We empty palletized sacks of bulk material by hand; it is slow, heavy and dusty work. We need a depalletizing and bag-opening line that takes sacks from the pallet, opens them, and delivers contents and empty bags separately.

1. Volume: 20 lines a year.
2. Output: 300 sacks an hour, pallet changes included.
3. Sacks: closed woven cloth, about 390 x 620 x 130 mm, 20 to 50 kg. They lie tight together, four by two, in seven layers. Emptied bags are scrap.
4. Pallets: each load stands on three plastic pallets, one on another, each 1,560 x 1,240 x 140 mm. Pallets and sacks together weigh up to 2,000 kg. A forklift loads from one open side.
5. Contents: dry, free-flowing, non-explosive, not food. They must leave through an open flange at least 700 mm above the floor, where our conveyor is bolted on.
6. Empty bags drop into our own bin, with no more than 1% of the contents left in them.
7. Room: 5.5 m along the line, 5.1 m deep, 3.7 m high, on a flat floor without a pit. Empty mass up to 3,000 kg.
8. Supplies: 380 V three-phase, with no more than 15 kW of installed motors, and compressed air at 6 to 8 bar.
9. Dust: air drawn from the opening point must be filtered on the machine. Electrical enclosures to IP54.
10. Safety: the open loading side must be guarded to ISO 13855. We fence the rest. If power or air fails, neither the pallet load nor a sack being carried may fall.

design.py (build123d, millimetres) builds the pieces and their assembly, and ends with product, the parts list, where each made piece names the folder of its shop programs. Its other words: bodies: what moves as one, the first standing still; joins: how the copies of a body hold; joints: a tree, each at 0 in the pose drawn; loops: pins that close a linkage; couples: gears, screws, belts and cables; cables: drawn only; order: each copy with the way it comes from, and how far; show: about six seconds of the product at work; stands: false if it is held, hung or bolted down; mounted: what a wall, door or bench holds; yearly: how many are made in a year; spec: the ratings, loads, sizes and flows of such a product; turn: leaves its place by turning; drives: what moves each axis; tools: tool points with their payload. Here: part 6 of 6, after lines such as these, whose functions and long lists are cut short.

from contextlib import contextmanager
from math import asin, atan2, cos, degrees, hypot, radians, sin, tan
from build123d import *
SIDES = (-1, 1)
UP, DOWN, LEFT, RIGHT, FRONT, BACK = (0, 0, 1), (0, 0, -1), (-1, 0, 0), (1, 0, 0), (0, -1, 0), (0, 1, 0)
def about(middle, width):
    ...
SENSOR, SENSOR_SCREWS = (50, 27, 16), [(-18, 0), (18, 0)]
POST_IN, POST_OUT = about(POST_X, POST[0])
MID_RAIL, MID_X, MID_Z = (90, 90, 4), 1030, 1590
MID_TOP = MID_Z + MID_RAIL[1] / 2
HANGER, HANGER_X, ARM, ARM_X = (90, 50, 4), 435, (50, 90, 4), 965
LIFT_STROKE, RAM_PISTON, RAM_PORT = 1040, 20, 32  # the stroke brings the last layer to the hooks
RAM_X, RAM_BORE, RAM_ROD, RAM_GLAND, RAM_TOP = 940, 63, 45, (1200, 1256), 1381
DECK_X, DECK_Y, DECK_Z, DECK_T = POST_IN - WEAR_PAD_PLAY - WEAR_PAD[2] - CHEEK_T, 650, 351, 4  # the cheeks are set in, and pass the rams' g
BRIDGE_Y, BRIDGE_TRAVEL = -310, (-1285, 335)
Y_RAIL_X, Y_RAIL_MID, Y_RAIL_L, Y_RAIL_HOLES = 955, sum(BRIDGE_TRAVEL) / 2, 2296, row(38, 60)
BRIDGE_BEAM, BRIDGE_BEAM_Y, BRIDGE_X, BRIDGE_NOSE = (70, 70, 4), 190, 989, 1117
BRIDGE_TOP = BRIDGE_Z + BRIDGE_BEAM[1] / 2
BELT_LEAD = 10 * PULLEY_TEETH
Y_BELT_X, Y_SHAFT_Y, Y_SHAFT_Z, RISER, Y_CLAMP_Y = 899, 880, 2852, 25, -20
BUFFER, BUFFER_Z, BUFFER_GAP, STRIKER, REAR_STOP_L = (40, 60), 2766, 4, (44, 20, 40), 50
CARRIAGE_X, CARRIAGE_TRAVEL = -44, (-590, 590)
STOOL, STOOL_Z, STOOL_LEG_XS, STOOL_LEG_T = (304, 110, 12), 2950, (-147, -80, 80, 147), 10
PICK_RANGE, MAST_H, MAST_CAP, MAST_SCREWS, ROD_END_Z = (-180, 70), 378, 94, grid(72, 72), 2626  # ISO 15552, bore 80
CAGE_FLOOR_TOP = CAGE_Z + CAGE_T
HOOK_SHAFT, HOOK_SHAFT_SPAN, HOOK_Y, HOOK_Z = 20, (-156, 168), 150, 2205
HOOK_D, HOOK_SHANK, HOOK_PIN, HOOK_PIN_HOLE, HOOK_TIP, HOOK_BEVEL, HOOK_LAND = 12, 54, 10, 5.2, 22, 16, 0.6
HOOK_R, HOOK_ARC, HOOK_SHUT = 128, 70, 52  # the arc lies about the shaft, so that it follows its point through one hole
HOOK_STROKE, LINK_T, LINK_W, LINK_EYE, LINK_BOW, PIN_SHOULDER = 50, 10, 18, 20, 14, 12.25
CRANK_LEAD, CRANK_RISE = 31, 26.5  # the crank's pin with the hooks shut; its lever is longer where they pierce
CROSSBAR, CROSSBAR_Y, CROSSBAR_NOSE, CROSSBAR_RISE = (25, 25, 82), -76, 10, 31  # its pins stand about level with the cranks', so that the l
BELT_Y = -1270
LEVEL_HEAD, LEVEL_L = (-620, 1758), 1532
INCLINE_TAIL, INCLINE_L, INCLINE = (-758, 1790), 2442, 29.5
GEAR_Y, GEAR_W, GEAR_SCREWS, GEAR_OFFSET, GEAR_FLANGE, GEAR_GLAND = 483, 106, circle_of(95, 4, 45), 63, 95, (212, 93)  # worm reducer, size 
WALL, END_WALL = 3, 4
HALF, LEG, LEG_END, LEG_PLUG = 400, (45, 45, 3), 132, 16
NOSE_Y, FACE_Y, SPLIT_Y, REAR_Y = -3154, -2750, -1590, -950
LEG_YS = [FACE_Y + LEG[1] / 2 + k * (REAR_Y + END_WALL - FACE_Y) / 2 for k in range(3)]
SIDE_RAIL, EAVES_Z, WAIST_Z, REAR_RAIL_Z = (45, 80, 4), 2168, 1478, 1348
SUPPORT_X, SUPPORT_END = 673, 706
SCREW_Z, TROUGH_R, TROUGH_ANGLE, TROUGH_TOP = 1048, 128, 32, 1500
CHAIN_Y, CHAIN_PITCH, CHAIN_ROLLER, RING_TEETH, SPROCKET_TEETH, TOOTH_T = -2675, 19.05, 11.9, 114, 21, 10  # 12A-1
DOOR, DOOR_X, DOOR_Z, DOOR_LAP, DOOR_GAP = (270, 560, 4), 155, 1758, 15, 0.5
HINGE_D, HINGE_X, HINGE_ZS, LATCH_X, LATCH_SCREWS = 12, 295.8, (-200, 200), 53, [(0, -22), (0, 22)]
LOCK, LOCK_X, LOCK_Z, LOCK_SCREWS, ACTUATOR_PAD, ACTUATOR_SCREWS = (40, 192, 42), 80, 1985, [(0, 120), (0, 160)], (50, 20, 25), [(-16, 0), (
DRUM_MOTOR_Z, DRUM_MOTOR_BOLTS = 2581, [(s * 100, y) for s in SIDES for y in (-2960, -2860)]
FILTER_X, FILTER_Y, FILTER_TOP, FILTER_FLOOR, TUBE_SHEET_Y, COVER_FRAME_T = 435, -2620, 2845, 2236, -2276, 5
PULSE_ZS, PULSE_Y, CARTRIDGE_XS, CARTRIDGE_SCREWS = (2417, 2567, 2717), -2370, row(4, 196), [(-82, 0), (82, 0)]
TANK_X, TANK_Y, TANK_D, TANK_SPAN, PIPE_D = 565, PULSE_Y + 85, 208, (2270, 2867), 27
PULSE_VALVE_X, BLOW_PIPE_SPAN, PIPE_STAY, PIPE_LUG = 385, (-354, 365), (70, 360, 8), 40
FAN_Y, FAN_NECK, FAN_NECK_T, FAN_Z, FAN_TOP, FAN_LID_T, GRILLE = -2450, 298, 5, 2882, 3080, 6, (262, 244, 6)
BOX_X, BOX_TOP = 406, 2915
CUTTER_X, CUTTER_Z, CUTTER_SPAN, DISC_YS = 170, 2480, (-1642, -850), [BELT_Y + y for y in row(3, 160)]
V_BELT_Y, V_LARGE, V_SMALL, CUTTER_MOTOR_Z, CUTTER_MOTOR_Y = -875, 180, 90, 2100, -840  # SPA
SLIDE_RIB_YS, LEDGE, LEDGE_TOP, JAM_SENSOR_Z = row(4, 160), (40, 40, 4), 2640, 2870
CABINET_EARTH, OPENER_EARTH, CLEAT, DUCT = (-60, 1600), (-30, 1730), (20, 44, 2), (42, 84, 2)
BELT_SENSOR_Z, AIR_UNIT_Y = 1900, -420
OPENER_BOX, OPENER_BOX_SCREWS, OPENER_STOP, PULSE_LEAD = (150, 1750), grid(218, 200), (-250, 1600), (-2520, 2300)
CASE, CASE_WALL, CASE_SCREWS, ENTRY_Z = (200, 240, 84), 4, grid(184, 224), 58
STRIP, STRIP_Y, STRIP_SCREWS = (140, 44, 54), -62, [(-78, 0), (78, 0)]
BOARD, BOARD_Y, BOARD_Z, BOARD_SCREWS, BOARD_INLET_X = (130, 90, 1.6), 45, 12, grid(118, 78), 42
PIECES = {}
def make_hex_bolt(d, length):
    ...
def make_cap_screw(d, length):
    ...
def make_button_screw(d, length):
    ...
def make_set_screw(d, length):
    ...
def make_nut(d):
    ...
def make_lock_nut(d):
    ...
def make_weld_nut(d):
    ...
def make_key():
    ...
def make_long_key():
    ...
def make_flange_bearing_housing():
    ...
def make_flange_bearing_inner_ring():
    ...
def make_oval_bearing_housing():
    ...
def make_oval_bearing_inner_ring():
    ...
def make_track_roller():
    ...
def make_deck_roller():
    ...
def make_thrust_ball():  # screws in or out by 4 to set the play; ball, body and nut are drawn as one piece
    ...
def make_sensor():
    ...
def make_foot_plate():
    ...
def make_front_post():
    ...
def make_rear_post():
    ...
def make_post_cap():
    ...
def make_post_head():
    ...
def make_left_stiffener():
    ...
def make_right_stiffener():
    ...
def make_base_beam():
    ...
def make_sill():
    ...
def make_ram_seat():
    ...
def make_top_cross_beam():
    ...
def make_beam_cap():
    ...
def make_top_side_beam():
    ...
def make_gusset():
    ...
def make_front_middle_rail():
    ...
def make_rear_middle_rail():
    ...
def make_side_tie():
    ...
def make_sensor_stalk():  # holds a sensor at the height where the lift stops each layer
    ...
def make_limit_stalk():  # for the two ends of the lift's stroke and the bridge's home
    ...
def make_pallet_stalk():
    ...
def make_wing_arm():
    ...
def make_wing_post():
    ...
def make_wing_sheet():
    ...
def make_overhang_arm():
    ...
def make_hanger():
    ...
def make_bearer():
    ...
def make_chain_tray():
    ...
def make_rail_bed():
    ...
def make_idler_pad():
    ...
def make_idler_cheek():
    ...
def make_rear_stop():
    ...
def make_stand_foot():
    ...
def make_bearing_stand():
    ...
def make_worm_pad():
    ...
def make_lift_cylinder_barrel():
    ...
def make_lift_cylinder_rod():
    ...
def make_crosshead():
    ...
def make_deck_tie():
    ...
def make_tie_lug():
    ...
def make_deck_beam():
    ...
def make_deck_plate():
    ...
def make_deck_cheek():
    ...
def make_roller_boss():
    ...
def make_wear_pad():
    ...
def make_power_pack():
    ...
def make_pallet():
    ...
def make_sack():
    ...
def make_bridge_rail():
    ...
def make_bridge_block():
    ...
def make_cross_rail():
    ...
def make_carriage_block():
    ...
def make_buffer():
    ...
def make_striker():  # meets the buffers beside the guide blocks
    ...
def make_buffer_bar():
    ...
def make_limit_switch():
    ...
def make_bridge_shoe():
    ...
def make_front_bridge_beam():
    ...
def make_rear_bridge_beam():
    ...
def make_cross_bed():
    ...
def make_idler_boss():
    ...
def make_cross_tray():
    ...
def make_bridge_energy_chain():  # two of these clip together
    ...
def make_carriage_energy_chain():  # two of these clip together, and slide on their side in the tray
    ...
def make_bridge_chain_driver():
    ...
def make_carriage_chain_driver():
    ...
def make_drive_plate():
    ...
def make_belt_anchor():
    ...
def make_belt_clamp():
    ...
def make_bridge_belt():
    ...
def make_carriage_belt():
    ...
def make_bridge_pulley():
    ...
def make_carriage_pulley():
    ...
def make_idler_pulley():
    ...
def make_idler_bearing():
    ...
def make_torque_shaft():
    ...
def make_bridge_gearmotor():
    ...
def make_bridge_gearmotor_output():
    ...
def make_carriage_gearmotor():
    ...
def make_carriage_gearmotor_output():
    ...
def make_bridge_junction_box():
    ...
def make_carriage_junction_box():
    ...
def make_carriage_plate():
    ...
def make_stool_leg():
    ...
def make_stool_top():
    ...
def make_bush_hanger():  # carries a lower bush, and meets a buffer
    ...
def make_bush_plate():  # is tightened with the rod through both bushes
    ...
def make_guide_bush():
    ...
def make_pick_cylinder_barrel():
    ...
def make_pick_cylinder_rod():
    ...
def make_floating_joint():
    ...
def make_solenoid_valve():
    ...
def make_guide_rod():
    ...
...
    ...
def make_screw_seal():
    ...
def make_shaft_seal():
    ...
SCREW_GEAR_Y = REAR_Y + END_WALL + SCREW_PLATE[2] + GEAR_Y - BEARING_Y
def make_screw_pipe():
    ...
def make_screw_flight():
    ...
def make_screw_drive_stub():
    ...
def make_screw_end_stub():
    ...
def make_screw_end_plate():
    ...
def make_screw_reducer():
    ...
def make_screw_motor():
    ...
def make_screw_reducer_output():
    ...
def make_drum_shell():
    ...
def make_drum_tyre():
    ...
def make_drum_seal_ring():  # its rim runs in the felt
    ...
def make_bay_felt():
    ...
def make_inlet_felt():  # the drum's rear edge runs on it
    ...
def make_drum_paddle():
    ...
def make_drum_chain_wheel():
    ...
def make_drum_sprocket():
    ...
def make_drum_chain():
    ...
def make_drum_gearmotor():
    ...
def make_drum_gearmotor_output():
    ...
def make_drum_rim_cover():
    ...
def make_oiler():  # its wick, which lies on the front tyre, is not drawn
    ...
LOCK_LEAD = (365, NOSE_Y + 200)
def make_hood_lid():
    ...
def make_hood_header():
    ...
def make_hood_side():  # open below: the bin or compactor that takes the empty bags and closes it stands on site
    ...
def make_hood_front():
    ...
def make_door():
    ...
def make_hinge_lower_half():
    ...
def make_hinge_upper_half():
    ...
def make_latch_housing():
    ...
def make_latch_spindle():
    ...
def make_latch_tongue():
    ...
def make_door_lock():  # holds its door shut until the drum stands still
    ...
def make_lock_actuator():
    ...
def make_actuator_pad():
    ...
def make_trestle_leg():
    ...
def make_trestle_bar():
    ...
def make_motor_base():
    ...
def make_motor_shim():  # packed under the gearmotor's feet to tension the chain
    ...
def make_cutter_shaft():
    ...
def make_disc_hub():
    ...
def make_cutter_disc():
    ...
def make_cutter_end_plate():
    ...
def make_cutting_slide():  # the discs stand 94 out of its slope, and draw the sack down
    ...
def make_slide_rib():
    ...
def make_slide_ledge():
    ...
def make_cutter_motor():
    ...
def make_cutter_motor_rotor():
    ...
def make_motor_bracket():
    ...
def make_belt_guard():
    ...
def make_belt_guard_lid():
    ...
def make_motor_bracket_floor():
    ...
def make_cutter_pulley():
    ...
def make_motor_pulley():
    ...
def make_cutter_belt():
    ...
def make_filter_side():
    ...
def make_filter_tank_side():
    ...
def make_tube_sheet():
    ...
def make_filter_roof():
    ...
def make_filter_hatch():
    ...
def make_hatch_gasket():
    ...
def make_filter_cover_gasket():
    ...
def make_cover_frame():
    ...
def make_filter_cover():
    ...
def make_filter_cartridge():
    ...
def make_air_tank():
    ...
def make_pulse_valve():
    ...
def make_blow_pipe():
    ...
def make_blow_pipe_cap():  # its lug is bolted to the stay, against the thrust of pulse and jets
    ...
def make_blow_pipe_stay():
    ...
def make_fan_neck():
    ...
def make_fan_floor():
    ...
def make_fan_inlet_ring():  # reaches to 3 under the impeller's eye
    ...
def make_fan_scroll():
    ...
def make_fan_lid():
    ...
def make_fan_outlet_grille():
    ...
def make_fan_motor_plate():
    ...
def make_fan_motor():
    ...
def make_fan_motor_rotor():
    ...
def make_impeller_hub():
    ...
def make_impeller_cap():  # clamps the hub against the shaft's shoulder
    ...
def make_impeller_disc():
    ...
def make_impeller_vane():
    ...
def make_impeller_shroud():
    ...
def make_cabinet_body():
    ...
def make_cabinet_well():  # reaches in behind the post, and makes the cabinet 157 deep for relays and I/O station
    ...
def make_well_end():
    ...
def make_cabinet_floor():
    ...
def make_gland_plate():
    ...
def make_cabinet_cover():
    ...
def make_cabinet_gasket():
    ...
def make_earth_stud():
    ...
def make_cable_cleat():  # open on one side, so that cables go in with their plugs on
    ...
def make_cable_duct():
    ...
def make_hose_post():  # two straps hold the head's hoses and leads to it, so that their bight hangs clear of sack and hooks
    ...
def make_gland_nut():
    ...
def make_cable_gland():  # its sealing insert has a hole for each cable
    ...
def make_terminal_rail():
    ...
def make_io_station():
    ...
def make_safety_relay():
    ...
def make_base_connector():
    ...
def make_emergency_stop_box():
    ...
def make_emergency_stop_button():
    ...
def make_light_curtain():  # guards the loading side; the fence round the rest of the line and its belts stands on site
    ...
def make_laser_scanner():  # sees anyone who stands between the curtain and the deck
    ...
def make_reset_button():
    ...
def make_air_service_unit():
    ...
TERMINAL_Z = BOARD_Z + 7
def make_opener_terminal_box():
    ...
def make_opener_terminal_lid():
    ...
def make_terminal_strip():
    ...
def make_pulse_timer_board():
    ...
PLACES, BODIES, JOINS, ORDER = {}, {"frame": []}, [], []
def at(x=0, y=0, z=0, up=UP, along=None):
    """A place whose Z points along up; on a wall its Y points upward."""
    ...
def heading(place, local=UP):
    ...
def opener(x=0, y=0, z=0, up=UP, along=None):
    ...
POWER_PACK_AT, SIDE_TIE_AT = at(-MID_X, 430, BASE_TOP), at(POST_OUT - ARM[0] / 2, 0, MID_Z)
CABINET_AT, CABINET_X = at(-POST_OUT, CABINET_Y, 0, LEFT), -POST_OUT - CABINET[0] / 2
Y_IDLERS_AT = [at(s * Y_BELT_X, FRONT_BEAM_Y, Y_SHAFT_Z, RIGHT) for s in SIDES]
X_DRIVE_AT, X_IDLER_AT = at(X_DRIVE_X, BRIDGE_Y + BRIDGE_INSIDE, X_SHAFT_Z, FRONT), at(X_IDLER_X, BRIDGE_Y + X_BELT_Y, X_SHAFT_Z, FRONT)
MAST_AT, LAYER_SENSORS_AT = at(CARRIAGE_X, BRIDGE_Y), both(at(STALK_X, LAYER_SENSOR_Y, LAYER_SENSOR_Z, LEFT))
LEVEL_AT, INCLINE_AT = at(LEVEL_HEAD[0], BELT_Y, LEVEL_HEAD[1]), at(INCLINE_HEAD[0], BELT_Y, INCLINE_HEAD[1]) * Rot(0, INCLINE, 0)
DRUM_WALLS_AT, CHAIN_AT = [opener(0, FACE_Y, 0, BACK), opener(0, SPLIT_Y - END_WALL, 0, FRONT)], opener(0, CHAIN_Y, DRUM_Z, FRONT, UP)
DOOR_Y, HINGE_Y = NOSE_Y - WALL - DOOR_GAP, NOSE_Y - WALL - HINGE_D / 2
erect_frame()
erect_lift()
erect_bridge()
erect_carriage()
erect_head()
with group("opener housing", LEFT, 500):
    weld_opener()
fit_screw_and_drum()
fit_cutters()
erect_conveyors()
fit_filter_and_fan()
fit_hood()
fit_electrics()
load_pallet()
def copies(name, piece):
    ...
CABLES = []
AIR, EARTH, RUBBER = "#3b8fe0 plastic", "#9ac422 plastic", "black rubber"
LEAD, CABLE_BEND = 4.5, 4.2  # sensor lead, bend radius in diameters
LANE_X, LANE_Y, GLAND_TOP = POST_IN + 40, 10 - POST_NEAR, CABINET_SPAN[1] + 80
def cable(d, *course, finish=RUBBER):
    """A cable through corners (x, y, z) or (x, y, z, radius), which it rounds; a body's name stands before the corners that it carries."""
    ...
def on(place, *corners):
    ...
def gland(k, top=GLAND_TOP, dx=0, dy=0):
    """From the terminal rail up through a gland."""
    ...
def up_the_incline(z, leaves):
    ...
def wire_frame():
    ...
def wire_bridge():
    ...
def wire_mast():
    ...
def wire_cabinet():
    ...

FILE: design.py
def wire_line():
    cable(9, *gland(0), (CABINET_X, -800, GLAND_TOP), *up_the_incline(-18, 420),
          *on(INCLINE_AT, *[(x, GEAR_Y - GEAR_GLAND[1], GEAR_OFFSET - 20) for x in (300, GEAR_GLAND[0])]))  # incline belt
    cable(8, *on(SIDE_TIE_AT, (-12, AIR_UNIT_Y - 30, 150)), (MID_X - 12, -600, MID_Z + 150), (POST_IN - 30, LANE_Y, MID_TOP - 2), (-860, LANE_Y, MID_TOP - 2),
          (-860, LANE_Y, MID_TOP + 70), (-860, -915, MID_TOP + 70), (-ARM_X, -915, 1940), *up_the_incline(18, 440),
          *on(opener(), (SUPPORT_X + 20, -895, 2790), (SUPPORT_X + 20, -895, 2600), (TANK_X, -895, 2600), (TANK_X, TANK_Y + TANK_D / 2, 2600)), finish=AIR)
    wall, outside = REAR_Y + END_WALL, HALF + LEG[0] + 9
    x, y, z = OPENER_BOX[0], wall + ENTRY_Z, OPENER_BOX[1] + STRIP_Y
    (left, right), (low, high) = about(x, STRIP[0]), about(z, STRIP[1])
    timer_y, timer_z, roof = wall + TERMINAL_Z, OPENER_BOX[1] + BOARD_Y, FILTER_TOP + 16

    def lead(d, *corners, finish=RUBBER):
        cable(d, *on(opener(), *corners), finish=finish)

    cable(14, *gland(1, 2050), (CABINET_X, -800, 2050), *up_the_incline(0, 380),
          *on(opener(), (SUPPORT_X, -912, 2800), (SUPPORT_X, -912, WAIST_Z), (520, y, WAIST_Z), (x + 50, y, WAIST_Z), (x + 50, y, low)))  # trunk
    for s, start in zip(SIDES, (x - 60, x + 20)):  # cutters
        lead(9, (start, y, high), (start, y, 1925), (s * CUTTER_X, CUTTER_MOTOR_Y + 109, 1925), (s * CUTTER_X, CUTTER_MOTOR_Y + 109, CUTTER_MOTOR_Z - 113))
    lead(9, (x - 60, y, low), (x - 60, y, 1550), *[(GEAR_OFFSET + 20, SCREW_GEAR_Y + GEAR_GLAND[1], top) for top in (1420, SCREW_Z + GEAR_GLAND[0])])  # screw
    lead(5, (left, y - 30, z + 3), (OPENER_EARTH[0], y - 30, z + 3), (OPENER_EARTH[0], wall + 6.5, OPENER_EARTH[1] - 7), finish=EARTH)
    lead(LEAD, (left, y - 30, z - 3), (-160, y - 30, z - 3), (-160, y - 30, OPENER_STOP[1]), (OPENER_STOP[0] + 34, y - 30, OPENER_STOP[1]))  # stop button
    lead(9, (right, y, z - 14), (outside, y, z - 14), (outside, y, 2124), (outside, -2800, 2124), (outside, -2960, 2195), (385, -3090, 2195),
         (135, -3090, 2420), (135, -3090, 2485), (110, -3090, DRUM_MOTOR_Z - 38))  # drum
    lead(9, (right, y, z + 14), (outside, y + 10, z + 14), (outside, y + 10, 2144), (outside, -1580, 2144), (outside, -1580, 2650), (FILTER_X + 14, -1650, 2750), (FILTER_X + 14, -1650, roof),
         (88, -1650, roof), (88, -2050, roof), (88, -2050, FAN_TOP + 115), (88, FAN_Y + 42, FAN_TOP + 115))  # fan
    lead(5, (x - BOARD_INLET_X, timer_y, high), (x - BOARD_INLET_X, timer_y, timer_z - BOARD[1] / 2 + 3))  # 24 V to the timer
    lock_y, lock_z, leg = NOSE_Y + SIDE_RAIL[0] + LOCK[2] / 2, EAVES_Z - 42, outside - 4
    lead(6, *[(s * (LOCK_X - LOCK[0] / 2), lock_y, lock_z) for s in SIDES])  # door locks, in series
    lead(6, (right, y - 30, z), (310, y - 30, z), (370, y + 4, z - 50), (leg, y + 4, z - 50), (leg, -1650, z - 50), (leg, -1800, WAIST_Z), (leg, LEG_YS[0], WAIST_Z),
         (leg, LEG_YS[0], 1950), (leg + 14, FACE_Y - 40, 2050), (leg + 14, FACE_Y - 40, 2225), (*LOCK_LEAD, 2225), (*LOCK_LEAD, lock_z), (LOCK_LEAD[0], lock_y, lock_z), (LOCK_X + LOCK[0] / 2, lock_y, lock_z))
    lead(LEAD, (left, y, z), (-380, y, z), (-380, wall + 6, 1850), (-380, wall + 6, BOX_TOP - 25), (-120, wall + 6, BOX_TOP + 8), (0, REAR_Y - SENSOR[2] / 2, BOX_TOP + 12),
         (0, REAR_Y - SENSOR[2] / 2, JAM_SENSOR_Z + SENSOR[1] / 2))  # jam sensor
    lead(6, (x + BOARD[0] / 2 - 3, timer_y, timer_z), (300, timer_y, timer_z), (380, y + 19, timer_z), (outside, y + 19, timer_z), (outside, y + 19, 2134), (outside, PULSE_LEAD[0], 2134),
         (outside + 36, *PULSE_LEAD), (PULSE_VALVE_X, *PULSE_LEAD), (PULSE_VALVE_X, PULSE_LEAD[0], PULSE_ZS[0]), (PULSE_VALVE_X, PULSE_Y - 85, PULSE_ZS[0]))  # pulse valves
    for below, above in zip(PULSE_ZS, PULSE_ZS[1:]):
        lead(6, (PULSE_VALVE_X, PULSE_Y - 65, below + 17), (PULSE_VALVE_X, PULSE_Y - 65, above - 17))


wire_cabinet()
wire_frame()
wire_bridge()
wire_mast()
wire_line()


# ---------------------------------------------------------------- Motion
ENDS, HANDS, LINK_X = list(zip(SIDES, ("front", "rear"))), list(zip(SIDES, ("left", "right"))), (CROSSBAR[0] + PIN_SHOULDER) / 2
RUNNING = {"level belt": 336, "incline belt": 336, "left cutter": 720, "right cutter": 720, "drum": 140, "screw": 420, "fan": 900}


def hinge(name, on, moves, place, **more):
    return {"name": name, "type": "hinge", "on": on, "moves": moves, "at": tuple(place.position), "axis": heading(place), **more}


def slide(name, on, moves, place, travel):
    return hinge(name, on, moves, place, type="slide", range=travel)


def show(cycle):
    steps, clock = [], 0
    for move, seconds in cycle:
        clock += seconds
        steps.append({"move": {**move, **{joint: round(rate * clock) for joint, rate in RUNNING.items()}}, "seconds": seconds})
    return steps


if __name__ == "__main__":
    assembly = Compound(children=[
        *copies("Foot plate", make_foot_plate()),  # Foot plate
        *copies("Front post", make_front_post()),  # Front post
        *copies("Rear post", make_rear_post()),  # Rear post
        *copies("Base beam", make_base_beam()),  # Base beam
        *copies("Sill", make_sill()),  # Sill
        *copies("Ram seat", make_ram_seat()),  # Ram seat
        *copies("Side tie", make_side_tie()),  # Side tie
        *copies("Sensor stalk", make_sensor_stalk()),  # Sensor stalk
        *copies("Limit stalk", make_limit_stalk()),  # Limit stalk
        *copies("Pallet stalk", make_pallet_stalk()),  # Pallet stalk
        *copies("Wing arm", make_wing_arm()),  # Wing arm
        *copies("Wing post", make_wing_post()),  # Wing post
        *copies("Wing sheet", make_wing_sheet()),  # Wing sheet
        *copies("Rear middle rail", make_rear_middle_rail()),  # Rear middle rail
        *copies("Cable duct", make_cable_duct()),  # Cable duct
        *copies("Overhang arm", make_overhang_arm()),  # Overhang arm
        *copies("Strut seat", make_strut_seat()),  # Strut seat
        *copies("Front middle rail", make_front_middle_rail()),  # Front middle rail
        *copies("Hanger", make_hanger()),  # Hanger
        *copies("Bearer", make_bearer()),  # Bearer
        *copies("Post cap", make_post_cap()),  # Post cap
        *copies("Top cross beam", make_top_cross_beam()),  # Top cross beam
        *copies("Beam cap", make_beam_cap()),  # Beam cap
        *copies("Top side beam", make_top_side_beam()),  # Top side beam
        *copies("Cable cleat", make_cable_cleat()),  # Cable cleat
        *copies("Post head", make_post_head()),  # Post head
        *copies("Gusset", make_gusset()),  # Gusset
        *copies("Left stiffener", make_left_stiffener()),  # Left stiffener
        *copies("Right stiffener", make_right_stiffener()),  # Right stiffener
        *copies("Chain tray", make_chain_tray()),  # Chain tray
        *copies("Rail bed", make_rail_bed()),  # Rail bed
        *copies("Idler pad", make_idler_pad()),  # Idler pad
        *copies("Rear stop", make_rear_stop()),  # Rear stop
        *copies("Idler cheek", make_idler_cheek()),  # Idler cheek
        *copies("Stand foot", make_stand_foot()),  # Stand foot
        *copies("Worm pad", make_worm_pad()),  # Worm pad
        *copies("Bearing stand", make_bearing_stand()),  # Bearing stand
        *copies("Cabinet body", make_cabinet_body()),  # Cabinet body
        *copies("Weld nut M5", make_weld_nut(5)),  # Weld nut M5
        *copies("Cabinet well", make_cabinet_well()),  # Cabinet well
        *copies("Well end", make_well_end()),  # Well end
        *copies("Weld nut M4", make_weld_nut(4)),  # Weld nut M4
        *copies("Earth stud", make_earth_stud()),  # Earth stud
        *copies("Cabinet floor", make_cabinet_floor()),  # Cabinet floor
        *copies("Gland plate", make_gland_plate()),  # Gland plate
        *copies("Deck beam", make_deck_beam()),  # Deck beam
        *copies("Deck cheek", make_deck_cheek()),  # Deck cheek
        *copies("Deck plate", make_deck_plate()),  # Deck plate
        *copies("Roller boss", make_roller_boss()),  # Roller boss
        *copies("Wear pad", make_wear_pad()),  # Wear pad
        *copies("Hex bolt M10x40", make_hex_bolt(10, 40)),  # Hex bolt M10x40
        *copies("Deck roller", make_deck_roller()),  # Deck roller
        *copies("Lift cylinder barrel", make_lift_cylinder_barrel()),  # Lift cylinder barrel
        *copies("Lift cylinder rod", make_lift_cylinder_rod()),  # Lift cylinder rod
        *copies("Hex bolt M8x25", make_hex_bolt(8, 25)),  # Hex bolt M8x25
        *copies("Crosshead", make_crosshead()),  # Crosshead
        *copies("Deck tie", make_deck_tie()),  # Deck tie
        *copies("Lock nut M16", make_lock_nut(16)),  # Lock nut M16
        *copies("Tie lug", make_tie_lug()),  # Tie lug
        *copies("Cap screw M16x35", make_cap_screw(16, 35)),  # Cap screw M16x35
        *copies("Hex bolt M10x30", make_hex_bolt(10, 30)),  # Hex bolt M10x30
        *copies("Power pack", make_power_pack()),  # Power pack
        *copies("Buffer", make_buffer()),  # Buffer
        *copies("Nut M8", make_nut(8)),  # Nut M8
        *copies("Bridge rail", make_bridge_rail()),  # Bridge rail
        *copies("Cap screw M6x20", make_cap_screw(6, 20)),  # Cap screw M6x20
        *copies("Bridge block", make_bridge_block()),  # Bridge block
        *copies("Bridge shoe", make_bridge_shoe()),  # Bridge shoe
        *copies("Front bridge beam", make_front_bridge_beam()),  # Front bridge beam
        *copies("Rear bridge beam", make_rear_bridge_beam()),  # Rear bridge beam
        *copies("Striker", make_striker()),  # Striker
        *copies("Buffer bar", make_buffer_bar()),  # Buffer bar
        *copies("Cross bed", make_cross_bed()),  # Cross bed
        *copies("Bridge chain driver", make_bridge_chain_driver()),  # Bridge chain driver
        *copies("Idler boss", make_idler_boss()),  # Idler boss
        *copies("Belt anchor", make_belt_anchor()),  # Belt anchor
        *copies("Drive plate", make_drive_plate()),  # Drive plate
        *copies("Cross tray", make_cross_tray()),  # Cross tray
        *copies("Cap screw M6x16", make_cap_screw(6, 16)),  # Cap screw M6x16
        *copies("Torque shaft", make_torque_shaft()),  # Torque shaft
        *copies("Key", make_key()),  # Key
        *copies("Bridge gearmotor", make_bridge_gearmotor()),  # Bridge gearmotor

        *copies("Bridge gearmotor output", make_bridge_gearmotor_output()),  # Bridge gearmotor output
        *copies("Oval bearing housing", make_oval_bearing_housing()),  # Oval bearing housing
        *copies("Oval bearing inner ring", make_oval_bearing_inner_ring()),  # Oval bearing inner ring
        *copies("Bridge pulley", make_bridge_pulley()),  # Bridge pulley
        *copies("Set screw M6x6", make_set_screw(6, 6)),  # Set screw M6x6
        *copies("Hex bolt M14x40", make_hex_bolt(14, 40)),  # Hex bolt M14x40
        *copies("Nut M14", make_nut(14)),  # Nut M14
        *copies("Hex bolt M8x20", make_hex_bolt(8, 20)),  # Hex bolt M8x20
        *copies("Idler bearing", make_idler_bearing()),  # Idler bearing
        *copies("Idler pulley", make_idler_pulley()),  # Idler pulley
        *copies("Hex bolt M12x90", make_hex_bolt(12, 90)),  # Hex bolt M12x90
        *copies("Nut M12", make_nut(12)),  # Nut M12
        *copies("Bridge belt", make_bridge_belt()),  # Bridge belt
        *copies("Belt clamp", make_belt_clamp()),  # Belt clamp
        *copies("Cap screw M6x25", make_cap_screw(6, 25)),  # Cap screw M6x25
        *copies("Sensor", make_sensor()),  # Sensor
        *copies("Cap screw M4x20", make_cap_screw(4, 20)),  # Cap screw M4x20
        *copies("Cross rail", make_cross_rail()),  # Cross rail
        *copies("Cap screw M4x16", make_cap_screw(4, 16)),  # Cap screw M4x16
        *copies("Carriage block", make_carriage_block()),  # Carriage block
        *copies("Limit switch", make_limit_switch()),  # Limit switch
        *copies("Cap screw M4x12", make_cap_screw(4, 12)),  # Cap screw M4x12
        *copies("Carriage energy chain", make_carriage_energy_chain()),  # Carriage energy chain
        *copies("Hex bolt M6x12", make_hex_bolt(6, 12)),  # Hex bolt M6x12
        *copies("Nut M6", make_nut(6)),  # Nut M6
        *copies("Bridge energy chain", make_bridge_energy_chain()),  # Bridge energy chain
        *copies("Carriage gearmotor", make_carriage_gearmotor()),  # Carriage gearmotor
        *copies("Carriage gearmotor output", make_carriage_gearmotor_output()),  # Carriage gearmotor output
        *copies("Carriage pulley", make_carriage_pulley()),  # Carriage pulley
        *copies("Hex bolt M12x140", make_hex_bolt(12, 140)),  # Hex bolt M12x140
        *copies("Carriage belt", make_carriage_belt()),  # Carriage belt
        *copies("Carriage plate", make_carriage_plate()),  # Carriage plate
        *copies("Carriage chain driver", make_carriage_chain_driver()),  # Carriage chain driver
        *copies("Bush hanger", make_bush_hanger()),  # Bush hanger
        *copies("Stool leg", make_stool_leg()),  # Stool leg
        *copies("Stool top", make_stool_top()),  # Stool top
        *copies("Bush plate", make_bush_plate()),  # Bush plate
        *copies("Cap screw M10x30", make_cap_screw(10, 30)),  # Cap screw M10x30
        *copies("Guide bush", make_guide_bush()),  # Guide bush
        *copies("Cap screw M5x16", make_cap_screw(5, 16)),  # Cap screw M5x16
        *copies("Pick cylinder barrel", make_pick_cylinder_barrel()),  # Pick cylinder barrel
        *copies("Pick cylinder rod", make_pick_cylinder_rod()),  # Pick cylinder rod
        *copies("Cap screw M10x25", make_cap_screw(10, 25)),  # Cap screw M10x25
        *copies("Solenoid valve", make_solenoid_valve()),  # Solenoid valve
        *copies("Cap screw M4x40", make_cap_screw(4, 40)),  # Cap screw M4x40
        *copies("Carriage junction box", make_carriage_junction_box()),  # Carriage junction box
        *copies("Bridge junction box", make_bridge_junction_box()),  # Bridge junction box
        *copies("Cage floor", make_cage_floor()),  # Cage floor
        *copies("Turn reducer", make_turn_reducer()),  # Turn reducer
        *copies("Turn servo motor", make_turn_servo_motor()),  # Turn servo motor
        *copies("Tool flange", make_tool_flange()),  # Tool flange
        *copies("Cage pillar", make_cage_pillar()),  # Cage pillar
        *copies("Guide rod", make_guide_rod()),  # Guide rod
        *copies("Cage roof", make_cage_roof()),  # Cage roof
        *copies("Floating joint", make_floating_joint()),  # Floating joint
        *copies("Dowel pin", make_dowel_pin()),  # Dowel pin
        *copies("Head plate", make_head_plate()),  # Head plate
        *copies("Shaft lug", make_shaft_lug()),  # Shaft lug
        *copies("Cylinder bracket", make_cylinder_bracket()),  # Cylinder bracket
        *copies("Bracket rib", make_bracket_rib()),  # Bracket rib
        *copies("Sensor bracket", make_sensor_bracket()),  # Sensor bracket
        *copies("Hose post", make_hose_post()),  # Hose post
        *copies("Hook bush", make_hook_bush()),  # Hook bush
        *copies("Hook cylinder body", make_hook_cylinder_body()),  # Hook cylinder body
        *copies("Hook cylinder rod", make_hook_cylinder_rod()),  # Hook cylinder rod
        *copies("Crossbar", make_crossbar()),  # Crossbar
        *copies("Rocker tube", make_rocker_tube()),  # Rocker tube
        *copies("Crank", make_crank()),  # Crank
        *copies("Hook arm", make_hook_arm()),  # Hook arm
        *copies("Front link", make_front_link()),  # Front link
        *copies("Link pin", make_link_pin()),  # Link pin
        *copies("Hook shaft", make_hook_shaft()),  # Hook shaft
        *copies("Shaft collar", make_shaft_collar()),  # Shaft collar
        *copies("Hook", make_hook()),  # Hook
        *copies("Cap screw M5x25", make_cap_screw(5, 25)),  # Cap screw M5x25
        *copies("Rear link", make_rear_link()),  # Rear link
        *copies("Feeler switch", make_feeler_switch()),  # Feeler switch
        *copies("Head sensor", make_head_sensor()),  # Head sensor
        *copies("Leg plug", make_leg_plug()),  # Leg plug
        *copies("Leg", make_leg()),  # Leg
        *copies("Stand rung", make_stand_rung()),  # Stand rung
        *copies("Stand brace", make_stand_brace()),  # Stand brace
        *copies("Waist rail", make_waist_rail()),  # Waist rail
        *copies("Eaves rail", make_eaves_rail()),  # Eaves rail
        *copies("Tapped bar", make_tapped_bar()),  # Tapped bar
        *copies("Support arm", make_support_arm()),  # Support arm
        *copies("Trough", make_trough()),  # Trough
        *copies("Spout flange", make_spout_flange()),  # Spout flange
        *copies("Spout side", make_spout_side()),  # Spout side
        *copies("Spout cheek", make_spout_cheek()),  # Spout cheek
        *copies("Side wall", make_side_wall()),  # Side wall
        *copies("Front bulkhead", make_front_bulkhead()),  # Front bulkhead
        *copies("Rear bulkhead", make_rear_bulkhead()),  # Rear bulkhead
        *copies("Front wall", make_front_wall()),  # Front wall
        *copies("Weld nut M6", make_weld_nut(6)),  # Weld nut M6
        *copies("Partition", make_partition()),  # Partition
        *copies("Weld nut M10", make_weld_nut(10)),  # Weld nut M10
        *copies("Chute", make_chute()),  # Chute
        *copies("Rear wall", make_rear_wall()),  # Rear wall
        *copies("Weld nut M8", make_weld_nut(8)),  # Weld nut M8
        *copies("End rail", make_end_rail()),  # End rail
        *copies("Roller pad", make_roller_pad()),  # Roller pad
        *copies("Cutter pad", make_cutter_pad()),  # Cutter pad
        *copies("Cutter box side", make_cutter_box_side()),  # Cutter box side
        *copies("Slide ledge", make_slide_ledge()),  # Slide ledge
        *copies("Gable", make_gable()),  # Gable
        *copies("Roller yoke", make_roller_yoke()),  # Roller yoke
        *copies("Shelf rib", make_shelf_rib()),  # Shelf rib
        *copies("Bearing shelf", make_bearing_shelf()),  # Bearing shelf
        *copies("Filter side", make_filter_side()),  # Filter side
        *copies("Tube sheet", make_tube_sheet()),  # Tube sheet
        *copies("Blow pipe stay", make_blow_pipe_stay()),  # Blow pipe stay
        *copies("Filter tank side", make_filter_tank_side()),  # Filter tank side
        *copies("Cover frame", make_cover_frame()),  # Cover frame
        *copies("Filter roof", make_filter_roof()),  # Filter roof
        *copies("Fan neck", make_fan_neck()),  # Fan neck
        *copies("Fan floor", make_fan_floor()),  # Fan floor
        *copies("Fan inlet ring", make_fan_inlet_ring()),  # Fan inlet ring
        *copies("Fan scroll", make_fan_scroll()),  # Fan scroll
        *copies("Fan lid", make_fan_lid()),  # Fan lid
        *copies("Fan outlet grille", make_fan_outlet_grille()),  # Fan outlet grille
        *copies("Levelling foot", make_levelling_foot()),  # Levelling foot
        *copies("Screw pipe", make_screw_pipe()),  # Screw pipe
        *copies("Screw flight", make_screw_flight()),  # Screw flight
        *copies("Screw drive stub", make_screw_drive_stub()),  # Screw drive stub
        *copies("Screw end stub", make_screw_end_stub()),  # Screw end stub
        *copies("Shaft seal", make_shaft_seal()),  # Shaft seal
        *copies("Screw end plate", make_screw_end_plate()),  # Screw end plate
        *copies("Torque post", make_torque_post()),  # Torque post
        *copies("Flange bearing housing", make_flange_bearing_housing()),  # Flange bearing housing
        *copies("Flange bearing inner ring", make_flange_bearing_inner_ring()),  # Flange bearing inner ring
        *copies("Hex bolt M10x25", make_hex_bolt(10, 25)),  # Hex bolt M10x25
        *copies("Long key", make_long_key()),  # Long key
        *copies("Screw reducer", make_screw_reducer()),  # Screw reducer
        *copies("Screw motor", make_screw_motor()),  # Screw motor
        *copies("Screw reducer output", make_screw_reducer_output()),  # Screw reducer output
        *copies("Screw torque arm", make_screw_torque_arm()),  # Screw torque arm
        *copies("Hex bolt M10x20", make_hex_bolt(10, 20)),  # Hex bolt M10x20
        *copies("Shaft end cap", make_shaft_end_cap()),  # Shaft end cap
        *copies("Screw seal", make_screw_seal()),  # Screw seal
        *copies("Pillow block housing", make_pillow_block_housing()),  # Pillow block housing
        *copies("Pillow block inner ring", make_pillow_block_inner_ring()),  # Pillow block inner ring
        *copies("Hex bolt M16x40", make_hex_bolt(16, 40)),  # Hex bolt M16x40
        *copies("Track roller", make_track_roller()),  # Track roller
        *copies("Thrust ball", make_thrust_ball()),  # Thrust ball
        *copies("Bay felt", make_bay_felt()),  # Bay felt
        *copies("Inlet felt", make_inlet_felt()),  # Inlet felt
        *copies("Drum shell", make_drum_shell()),  # Drum shell
        *copies("Drum paddle", make_drum_paddle()),  # Drum paddle
        *copies("Drum seal ring", make_drum_seal_ring()),  # Drum seal ring
        *copies("Drum chain wheel", make_drum_chain_wheel()),  # Drum chain wheel
        *copies("Drum tyre", make_drum_tyre()),  # Drum tyre
        *copies("Drum rim cover", make_drum_rim_cover()),  # Drum rim cover
        *copies("Nut M10", make_nut(10)),  # Nut M10
        *copies("Button screw M6x16", make_button_screw(6, 16)),  # Button screw M6x16
        *copies("Cutter shaft", make_cutter_shaft()),  # Cutter shaft
        *copies("Disc hub", make_disc_hub()),  # Disc hub
        *copies("Cutter disc", make_cutter_disc()),  # Cutter disc
        *copies("Button screw M6x10", make_button_screw(6, 10)),  # Button screw M6x10
        *copies("Cutter end plate", make_cutter_end_plate()),  # Cutter end plate
        *copies("Cutter pulley", make_cutter_pulley()),  # Cutter pulley
        *copies("Motor bracket", make_motor_bracket()),  # Motor bracket
        *copies("Motor bracket floor", make_motor_bracket_floor()),  # Motor bracket floor
        *copies("Cutter motor", make_cutter_motor()),  # Cutter motor
        *copies("Cutter motor rotor", make_cutter_motor_rotor()),  # Cutter motor rotor
        *copies("Lock nut M10", make_lock_nut(10)),  # Lock nut M10
        *copies("Motor pulley", make_motor_pulley()),  # Motor pulley
        *copies("Cutter belt", make_cutter_belt()),  # Cutter belt
        *copies("Belt guard", make_belt_guard()),  # Belt guard
        *copies("Belt guard lid", make_belt_guard_lid()),  # Belt guard lid
        *copies("Cutting slide", make_cutting_slide()),  # Cutting slide
        *copies("Slide rib", make_slide_rib()),  # Slide rib
        *copies("Button screw M6x12", make_button_screw(6, 12)),  # Button screw M6x12
        *copies("Bay cover", make_bay_cover()),  # Bay cover
        *copies("Button screw M5x12", make_button_screw(5, 12)),  # Button screw M5x12
        *copies("Level side", make_level_side()),  # Level side
        *copies("Tapped plate", make_tapped_plate()),  # Tapped plate
        *copies("Cross tie", make_cross_tie()),  # Cross tie
        *copies("Bed stringer", make_bed_stringer()),  # Bed stringer
        *copies("Level bed", make_level_bed()),  # Level bed
        *copies("Jack lug", make_jack_lug()),  # Jack lug
        *copies("Level foot", make_level_foot()),  # Level foot
        *copies("Bearing plate", make_bearing_plate()),  # Bearing plate
        *copies("Head shaft", make_head_shaft()),  # Head shaft
        *copies("Roller disc", make_roller_disc()),  # Roller disc
        *copies("Roller tube", make_roller_tube()),  # Roller tube
        *copies("Roller lagging", make_roller_lagging()),  # Roller lagging
        *copies("Tail shaft", make_tail_shaft()),  # Tail shaft
        *copies("Set screw M8x60", make_set_screw(8, 60)),  # Set screw M8x60
        *copies("Level belt", make_level_belt()),  # Level belt
        *copies("Cap screw M10x16", make_cap_screw(10, 16)),  # Cap screw M10x16
        *copies("Belt reducer", make_belt_reducer()),  # Belt reducer
        *copies("Belt motor", make_belt_motor()),  # Belt motor
        *copies("Belt reducer output", make_belt_reducer_output()),  # Belt reducer output
        *copies("Belt torque arm", make_belt_torque_arm()),  # Belt torque arm
        *copies("Incline side", make_incline_side()),  # Incline side
        *copies("Incline bed", make_incline_bed()),  # Incline bed
        *copies("Head strut", make_head_strut()),  # Head strut
        *copies("Strut foot", make_strut_foot()),  # Strut foot
        *copies("Tail strut", make_tail_strut()),  # Tail strut
        *copies("Incline belt", make_incline_belt()),  # Incline belt
        *copies("Hex bolt M8x16", make_hex_bolt(8, 16)),  # Hex bolt M8x16
        *copies("Filter cartridge", make_filter_cartridge()),  # Filter cartridge
        *copies("Hex bolt M6x16", make_hex_bolt(6, 16)),  # Hex bolt M6x16
        *copies("Hatch gasket", make_hatch_gasket()),  # Hatch gasket
        *copies("Filter hatch", make_filter_hatch()),  # Filter hatch
        *copies("Button screw M5x10", make_button_screw(5, 10)),  # Button screw M5x10
        *copies("Air tank", make_air_tank()),  # Air tank
        *copies("Blow pipe", make_blow_pipe()),  # Blow pipe
        *copies("Blow pipe cap", make_blow_pipe_cap()),  # Blow pipe cap
        *copies("Pulse valve", make_pulse_valve()),  # Pulse valve
        *copies("Cable gland", make_cable_gland()),  # Cable gland
        *copies("Gland nut", make_gland_nut()),  # Gland nut
        *copies("Filter cover gasket", make_filter_cover_gasket()),  # Filter cover gasket
        *copies("Filter cover", make_filter_cover()),  # Filter cover
        *copies("Fan motor plate", make_fan_motor_plate()),  # Fan motor plate
        *copies("Fan motor", make_fan_motor()),  # Fan motor
        *copies("Fan motor rotor", make_fan_motor_rotor()),  # Fan motor rotor
        *copies("Impeller disc", make_impeller_disc()),  # Impeller disc
        *copies("Impeller hub", make_impeller_hub()),  # Impeller hub
        *copies("Impeller vane", make_impeller_vane()),  # Impeller vane
        *copies("Impeller shroud", make_impeller_shroud()),  # Impeller shroud
        *copies("Impeller cap", make_impeller_cap()),  # Impeller cap
        *copies("Hood lid", make_hood_lid()),  # Hood lid
        *copies("Hood side", make_hood_side()),  # Hood side
        *copies("Hood header", make_hood_header()),  # Hood header
        *copies("Hood front", make_hood_front()),  # Hood front
        *copies("Trestle leg", make_trestle_leg()),  # Trestle leg
        *copies("Trestle bar", make_trestle_bar()),  # Trestle bar
        *copies("Motor base", make_motor_base()),  # Motor base
        *copies("Hinge lower half", make_hinge_lower_half()),  # Hinge lower half
        *copies("Door", make_door()),  # Door
        *copies("Hinge upper half", make_hinge_upper_half()),  # Hinge upper half
        *copies("Actuator pad", make_actuator_pad()),  # Actuator pad
        *copies("Lock actuator", make_lock_actuator()),  # Lock actuator
        *copies("Door lock", make_door_lock()),  # Door lock
        *copies("Latch housing", make_latch_housing()),  # Latch housing
        *copies("Latch spindle", make_latch_spindle()),  # Latch spindle
        *copies("Latch tongue", make_latch_tongue()),  # Latch tongue
        *copies("Oiler", make_oiler()),  # Oiler
        *copies("Tube plug", make_tube_plug()),  # Tube plug
        *copies("Motor shim", make_motor_shim()),  # Motor shim
        *copies("Drum gearmotor", make_drum_gearmotor()),  # Drum gearmotor
        *copies("Drum gearmotor output", make_drum_gearmotor_output()),  # Drum gearmotor output
        *copies("Drum sprocket", make_drum_sprocket()),  # Drum sprocket
        *copies("Hex bolt M12x35", make_hex_bolt(12, 35)),  # Hex bolt M12x35
        *copies("Drum chain", make_drum_chain()),  # Drum chain
        *copies("Chain guard", make_chain_guard()),  # Chain guard
        *copies("Guard rim", make_guard_rim()),  # Guard rim
        *copies("Terminal rail", make_terminal_rail()),  # Terminal rail
        *copies("Io station", make_io_station()),  # Io station
        *copies("Safety relay", make_safety_relay()),  # Safety relay
        *copies("Base connector", make_base_connector()),  # Base connector
        *copies("Cabinet gasket", make_cabinet_gasket()),  # Cabinet gasket
        *copies("Cabinet cover", make_cabinet_cover()),  # Cabinet cover
        *copies("Emergency stop box", make_emergency_stop_box()),  # Emergency stop box
        *copies("Emergency stop button", make_emergency_stop_button()),  # Emergency stop button
        *copies("Cap screw M5x20", make_cap_screw(5, 20)),  # Cap screw M5x20
        *copies("Light curtain", make_light_curtain()),  # Light curtain
        *copies("Laser scanner", make_laser_scanner()),  # Laser scanner
        *copies("Reset button", make_reset_button()),  # Reset button
        *copies("Air service unit", make_air_service_unit()),  # Air service unit
        *copies("Opener terminal box", make_opener_terminal_box()),  # Opener terminal box
        *copies("Pulse timer board", make_pulse_timer_board()),  # Pulse timer board
        *copies("Cap screw M4x10", make_cap_screw(4, 10)),  # Cap screw M4x10
        *copies("Terminal strip", make_terminal_strip()),  # Terminal strip
        *copies("Opener terminal lid", make_opener_terminal_lid()),  # Opener terminal lid
        *copies("Pallet", make_pallet()),  # Pallet
        *copies("Sack", make_sack()),  # Sack
    ])

product = {
    "name": "Gantry depalletizing robot with bag opener",
    "yearly": 20,
    "pieces": PIECES,
    "bodies": BODIES,
    "joins": JOINS,

    "joints": [
        slide("lift", "frame", "deck", at(RAM_X, 0, RAM_GLAND[0]), (0, LIFT_STROKE)),
        slide("bridge", "frame", "bridge", at(Y_RAIL_X, BRIDGE_Y, BUFFER_Z, BACK), [y - BRIDGE_Y for y in BRIDGE_TRAVEL]),
        slide("carriage", "bridge", "carriage", MAST_AT * at(0, BRIDGE_BEAM_Y, BRIDGE_TOP + 10, RIGHT), [x - CARRIAGE_X for x in CARRIAGE_TRAVEL]),
        slide("pick", "carriage", "cage", MAST_AT * Pos(0, 0, STOOL_Z), PICK_RANGE),
        hinge("turn", "cage", "head", MAST_AT * Pos(0, 0, CAGE_FLOOR_TOP), range=(-90, 90)),
        slide("hooks", "head", "hook rod", MAST_AT * at(0, 0, HOOK_Z, BACK), (0, HOOK_STROKE)),
        *[hinge(f"{end} hooks", "head", f"{end} hooks", MAST_AT * at(0, s * HOOK_Y, HOOK_Z, RIGHT)) for s, end in ENDS],
        *[hinge(f"{end} link", "hook rod", f"{end} link", MAST_AT * at(s * LINK_X, CROSSBAR_Y, HOOK_Z - s * CROSSBAR_RISE, RIGHT)) for s, end in ENDS],
        hinge("torque shaft", "frame", "torque shaft", at(0, Y_SHAFT_Y, Y_SHAFT_Z, RIGHT)),
        *[hinge(f"{side} idler", "frame", f"{side} idler", Y_IDLERS_AT[s > 0]) for s, side in HANDS],
        hinge("carriage pulley", "bridge", "carriage pulley", X_DRIVE_AT),
        hinge("carriage idler", "bridge", "carriage idler", X_IDLER_AT),
        hinge("level belt", "frame", "level head roller", LEVEL_AT * at(up=FRONT)),
        hinge("level tail", "frame", "level tail roller", LEVEL_AT * at(LEVEL_L, up=FRONT)),
        hinge("incline belt", "frame", "incline head roller", INCLINE_AT * at(up=FRONT)),
        hinge("incline tail", "frame", "incline tail roller", INCLINE_AT * at(INCLINE_L, up=FRONT)),
        *[hinge(f"{side} cutter", "frame", f"{side} cutter", opener(s * CUTTER_X, BELT_Y, CUTTER_Z, (0, -s, 0))) for s, side in HANDS],
        *[hinge(f"{side} cutter motor", "frame", f"{side} cutter motor", opener(s * CUTTER_X, CUTTER_MOTOR_Y, CUTTER_MOTOR_Z, (0, -s, 0))) for s, side in HANDS],
        hinge("drum", "frame", "drum", CHAIN_AT),
        hinge("drum sprocket", "frame", "drum sprocket", opener(0, CHAIN_Y, DRUM_MOTOR_Z, FRONT)),
        hinge("screw", "frame", "screw", opener(0, REAR_Y, SCREW_Z, BACK)),
        hinge("fan", "frame", "impeller", opener(0, FAN_Y, FAN_TOP, DOWN)),
        *[hinge(f"{side} door", "frame", f"{side} door", opener(s * HINGE_X, HINGE_Y, DOOR_Z, (0, 0, s)), range=(0, 180), after={f"{side} latch": 90}, lifts_off=True,
                holds_by=[f"Latch tongue-{1 + (s > 0)}", "Hood front-1"]) for s, side in HANDS],
        *[hinge(f"{side} latch", f"{side} door", f"{side} latch", opener(s * LATCH_X, DOOR_Y, DOOR_Z, FRONT), range=(0, 90),
                holds_by=[f"Latch spindle-{1 + (s > 0)}", f"Latch housing-{1 + (s > 0)}"]) for s, side in HANDS],  # stops and friction spring lie inside the latch
    ],
    "loops": [{"between": [f"{end} link", f"{end} hooks"], "at": (CARRIAGE_X + s * LINK_X, BRIDGE_Y + s * HOOK_Y - CRANK_LEAD, HOOK_Z - s * CRANK_RISE), "axis": RIGHT} for s, end in ENDS],
    "couples": [
        {"follows": "torque shaft", "drive": "bridge", "ratio": 360 / BELT_LEAD, "between": ["Bridge pulley-1", "Belt clamp-1"], "belt": "Bridge belt-1"},
        {"follows": "left idler", "drive": "torque shaft", "between": ["Idler pulley-1", "Bridge pulley-1"], "belt": "Bridge belt-1"},
        {"follows": "right idler", "drive": "torque shaft", "between": ["Idler pulley-2", "Bridge pulley-2"], "belt": "Bridge belt-2"},
        {"follows": "carriage pulley", "drive": "carriage", "ratio": -360 / BELT_LEAD, "between": ["Carriage pulley-1", "Belt clamp-3"], "belt": "Carriage belt-1"},
        {"follows": "carriage idler", "drive": "carriage pulley", "between": ["Idler pulley-3", "Carriage pulley-1"], "belt": "Carriage belt-1"},
        {"follows": "level tail", "drive": "level belt", "between": ["Roller lagging-2", "Roller lagging-1"], "belt": "Level belt-1"},
        {"follows": "incline tail", "drive": "incline belt", "between": ["Roller lagging-4", "Roller lagging-3"], "belt": "Incline belt-1"},
        {"follows": "left cutter motor", "drive": "left cutter", "between": ["Motor pulley-1", "Cutter pulley-1"], "belt": "Cutter belt-1"},
        {"follows": "right cutter motor", "drive": "right cutter", "between": ["Motor pulley-2", "Cutter pulley-2"], "belt": "Cutter belt-2"},
        {"follows": "drum sprocket", "drive": "drum", "between": ["Drum sprocket-1", "Drum chain wheel-1"], "belt": "Drum chain-1"},
    ],
    "drives": [
        {"joint": "lift", "by": ["Lift cylinder barrel-2", "Lift cylinder rod-2"], "rated": 30000, "peak": 37000, "speed": 50, "brake": True},
        {"joint": "bridge", "by": ["Bridge gearmotor-1", "Bridge gearmotor output-1"], "rated": 640, "peak": 1900, "speed": 1000, "brake": True},
        {"joint": "carriage", "by": ["Carriage gearmotor-1", "Carriage gearmotor output-1"], "rated": 710, "peak": 1900, "speed": 1000, "brake": True},
        {"joint": "pick", "by": ["Pick cylinder barrel-1", "Pick cylinder rod-1"], "rated": 2450, "peak": 3300, "speed": 400, "brake": True},  # pull less friction, at 6 and 8 bar; the brake is its check valves
        {"joint": "turn", "by": ["Turn reducer-1", "Tool flange-1"], "rated": 60, "peak": 175, "speed": 180},
        {"joint": "hooks", "by": ["Hook cylinder body-1", "Hook cylinder rod-1"], "rated": 1650, "peak": 2200, "speed": 125, "brake": True},  # pull less friction, at 6 and 8 bar; held by check valves too
        {"joint": "level belt", "by": ["Belt reducer-1", "Belt reducer output-1"], "rated": 95, "peak": 190, "speed": 336},
        {"joint": "incline belt", "by": ["Belt reducer-2", "Belt reducer output-2"], "rated": 95, "peak": 190, "speed": 336},
        {"joint": "left cutter", "by": ["Cutter motor-1", "Cutter motor rotor-1"], "rated": 19, "peak": 42, "speed": 4260},  # cutters and drum: after belt or chain
        {"joint": "right cutter", "by": ["Cutter motor-2", "Cutter motor rotor-2"], "rated": 19, "peak": 42, "speed": 4260},
        {"joint": "drum", "by": ["Drum gearmotor-1", "Drum gearmotor output-1"], "rated": 520, "peak": 1050, "speed": 143},
        {"joint": "screw", "by": ["Screw reducer-1", "Screw reducer output-1"], "rated": 160, "peak": 320, "speed": 420},
        {"joint": "fan", "by": ["Fan motor-1", "Fan motor rotor-1"], "rated": 5, "peak": 11, "speed": 17100},
    ],
    "tools": [
        {"on": "Hook-1", "at": on(MAST_AT, (-HOOK_X, -HOOK_Y, HOOK_Z - HOOK_R + HOOK_D / 2))[0], "payload_kg": 50},
        {"on": "Deck plate-1", "at": (0, 0, DECK_Z), "payload_kg": 2000},
    ],
    # Supplies come from the control cabinet, which stands apart, through the base connector to the terminal rail:
    #   380 V three-phase, 32 A, from motor circuit breakers and contactors: power pack 5 A (gland 11), level belt 2 A (gland 3), incline belt 2 A (gland 1),
    #     and by the trunk (gland 2) to the opener's terminal box: two cutters, drum, screw and fan, 3.6 A each; cores 1.5 mm2, in the trunk 0.75 mm2
    #   Earth: a core to every motor, and a wire and stud of their own for the frame and the opener
    #   220 V from three servo drives with safe torque off: bridge 4.8 A, 15 A peak (gland 9, encoder gland 10); carriage 4.8 A, 15 A peak, and turn 2.8 A, 9 A peak
    #     (gland 5, encoders gland 6) through the energy chains to the distribution boxes on bridge and carriage. The drives' 24 V outputs release the spring brakes
    #     of bridge and carriage, 0.5 A each, by two cores of the motors' cables
    #   24 V DC, 10 A, from the cabinet's power supply to the I/O station. Inputs: bridge home (gland 10), belt sensors (gland 4), layer sensors (gland 7), lift top,
    #     lift bottom, pallet eyes and air pressure (gland 8), jam sensor (gland 2); carriage home and both limits, pick up and down, hooks open and shut, feeler and head sensor (gland 6).
    #     Outputs, 2 A: both coils of the pick valve and of the hook valve (gland 6), lowering valve (gland 11), and the pulse timer board (gland 2),
    #     which fires the three pulse valves in turn, 0.8 A each. Pick and hooks run from end to end, and the gantry waits for their reed switches
    #   Both stop buttons, the light curtain, the laser scanner, the reset button and the two door locks (gland 2) go to the safety relays. These drop the contactors and the dump valve (gland 8) at once; lowering and check valves
    #     shut and hold lift, pick and hooks. The servos stop under power in 0.12 s, and after 0.15 s the relays drop their torque and their brakes (stop category 1).
    #     The locks' solenoids, 0.3 A each, free the doors 30 s after the opener's contactors have dropped
    "cables": CABLES,
    "order": ORDER,
    "show": show([
        ({"lift": 254, "carriage": 240, "pick": PICK_RANGE[1], "hooks": HOOK_STROKE}, 1.2),
        ({"pick": PICK_RANGE[0]}, 0.7),
        ({"hooks": 0}, 0.4),
        ({"pick": PICK_RANGE[1]}, 0.7),
        ({"bridge": BELT_Y - BRIDGE_Y, "carriage": 600, "turn": 90}, 1.3),
        ({"hooks": HOOK_STROKE}, 0.4),
        ({"bridge": 620, "carriage": -544, "turn": 0}, 1.9),
    ]),
    "stands": False,
    "mounted": [f"Foot plate-{k + 1}" for k in range(4)] + [f"Levelling foot-{k + 1}" for k in range(6)],
    "spec": {"grams": 2450000, "size": [4920, None, 3345], "volts": 380, "watts": 13100, "ip": 54},
}
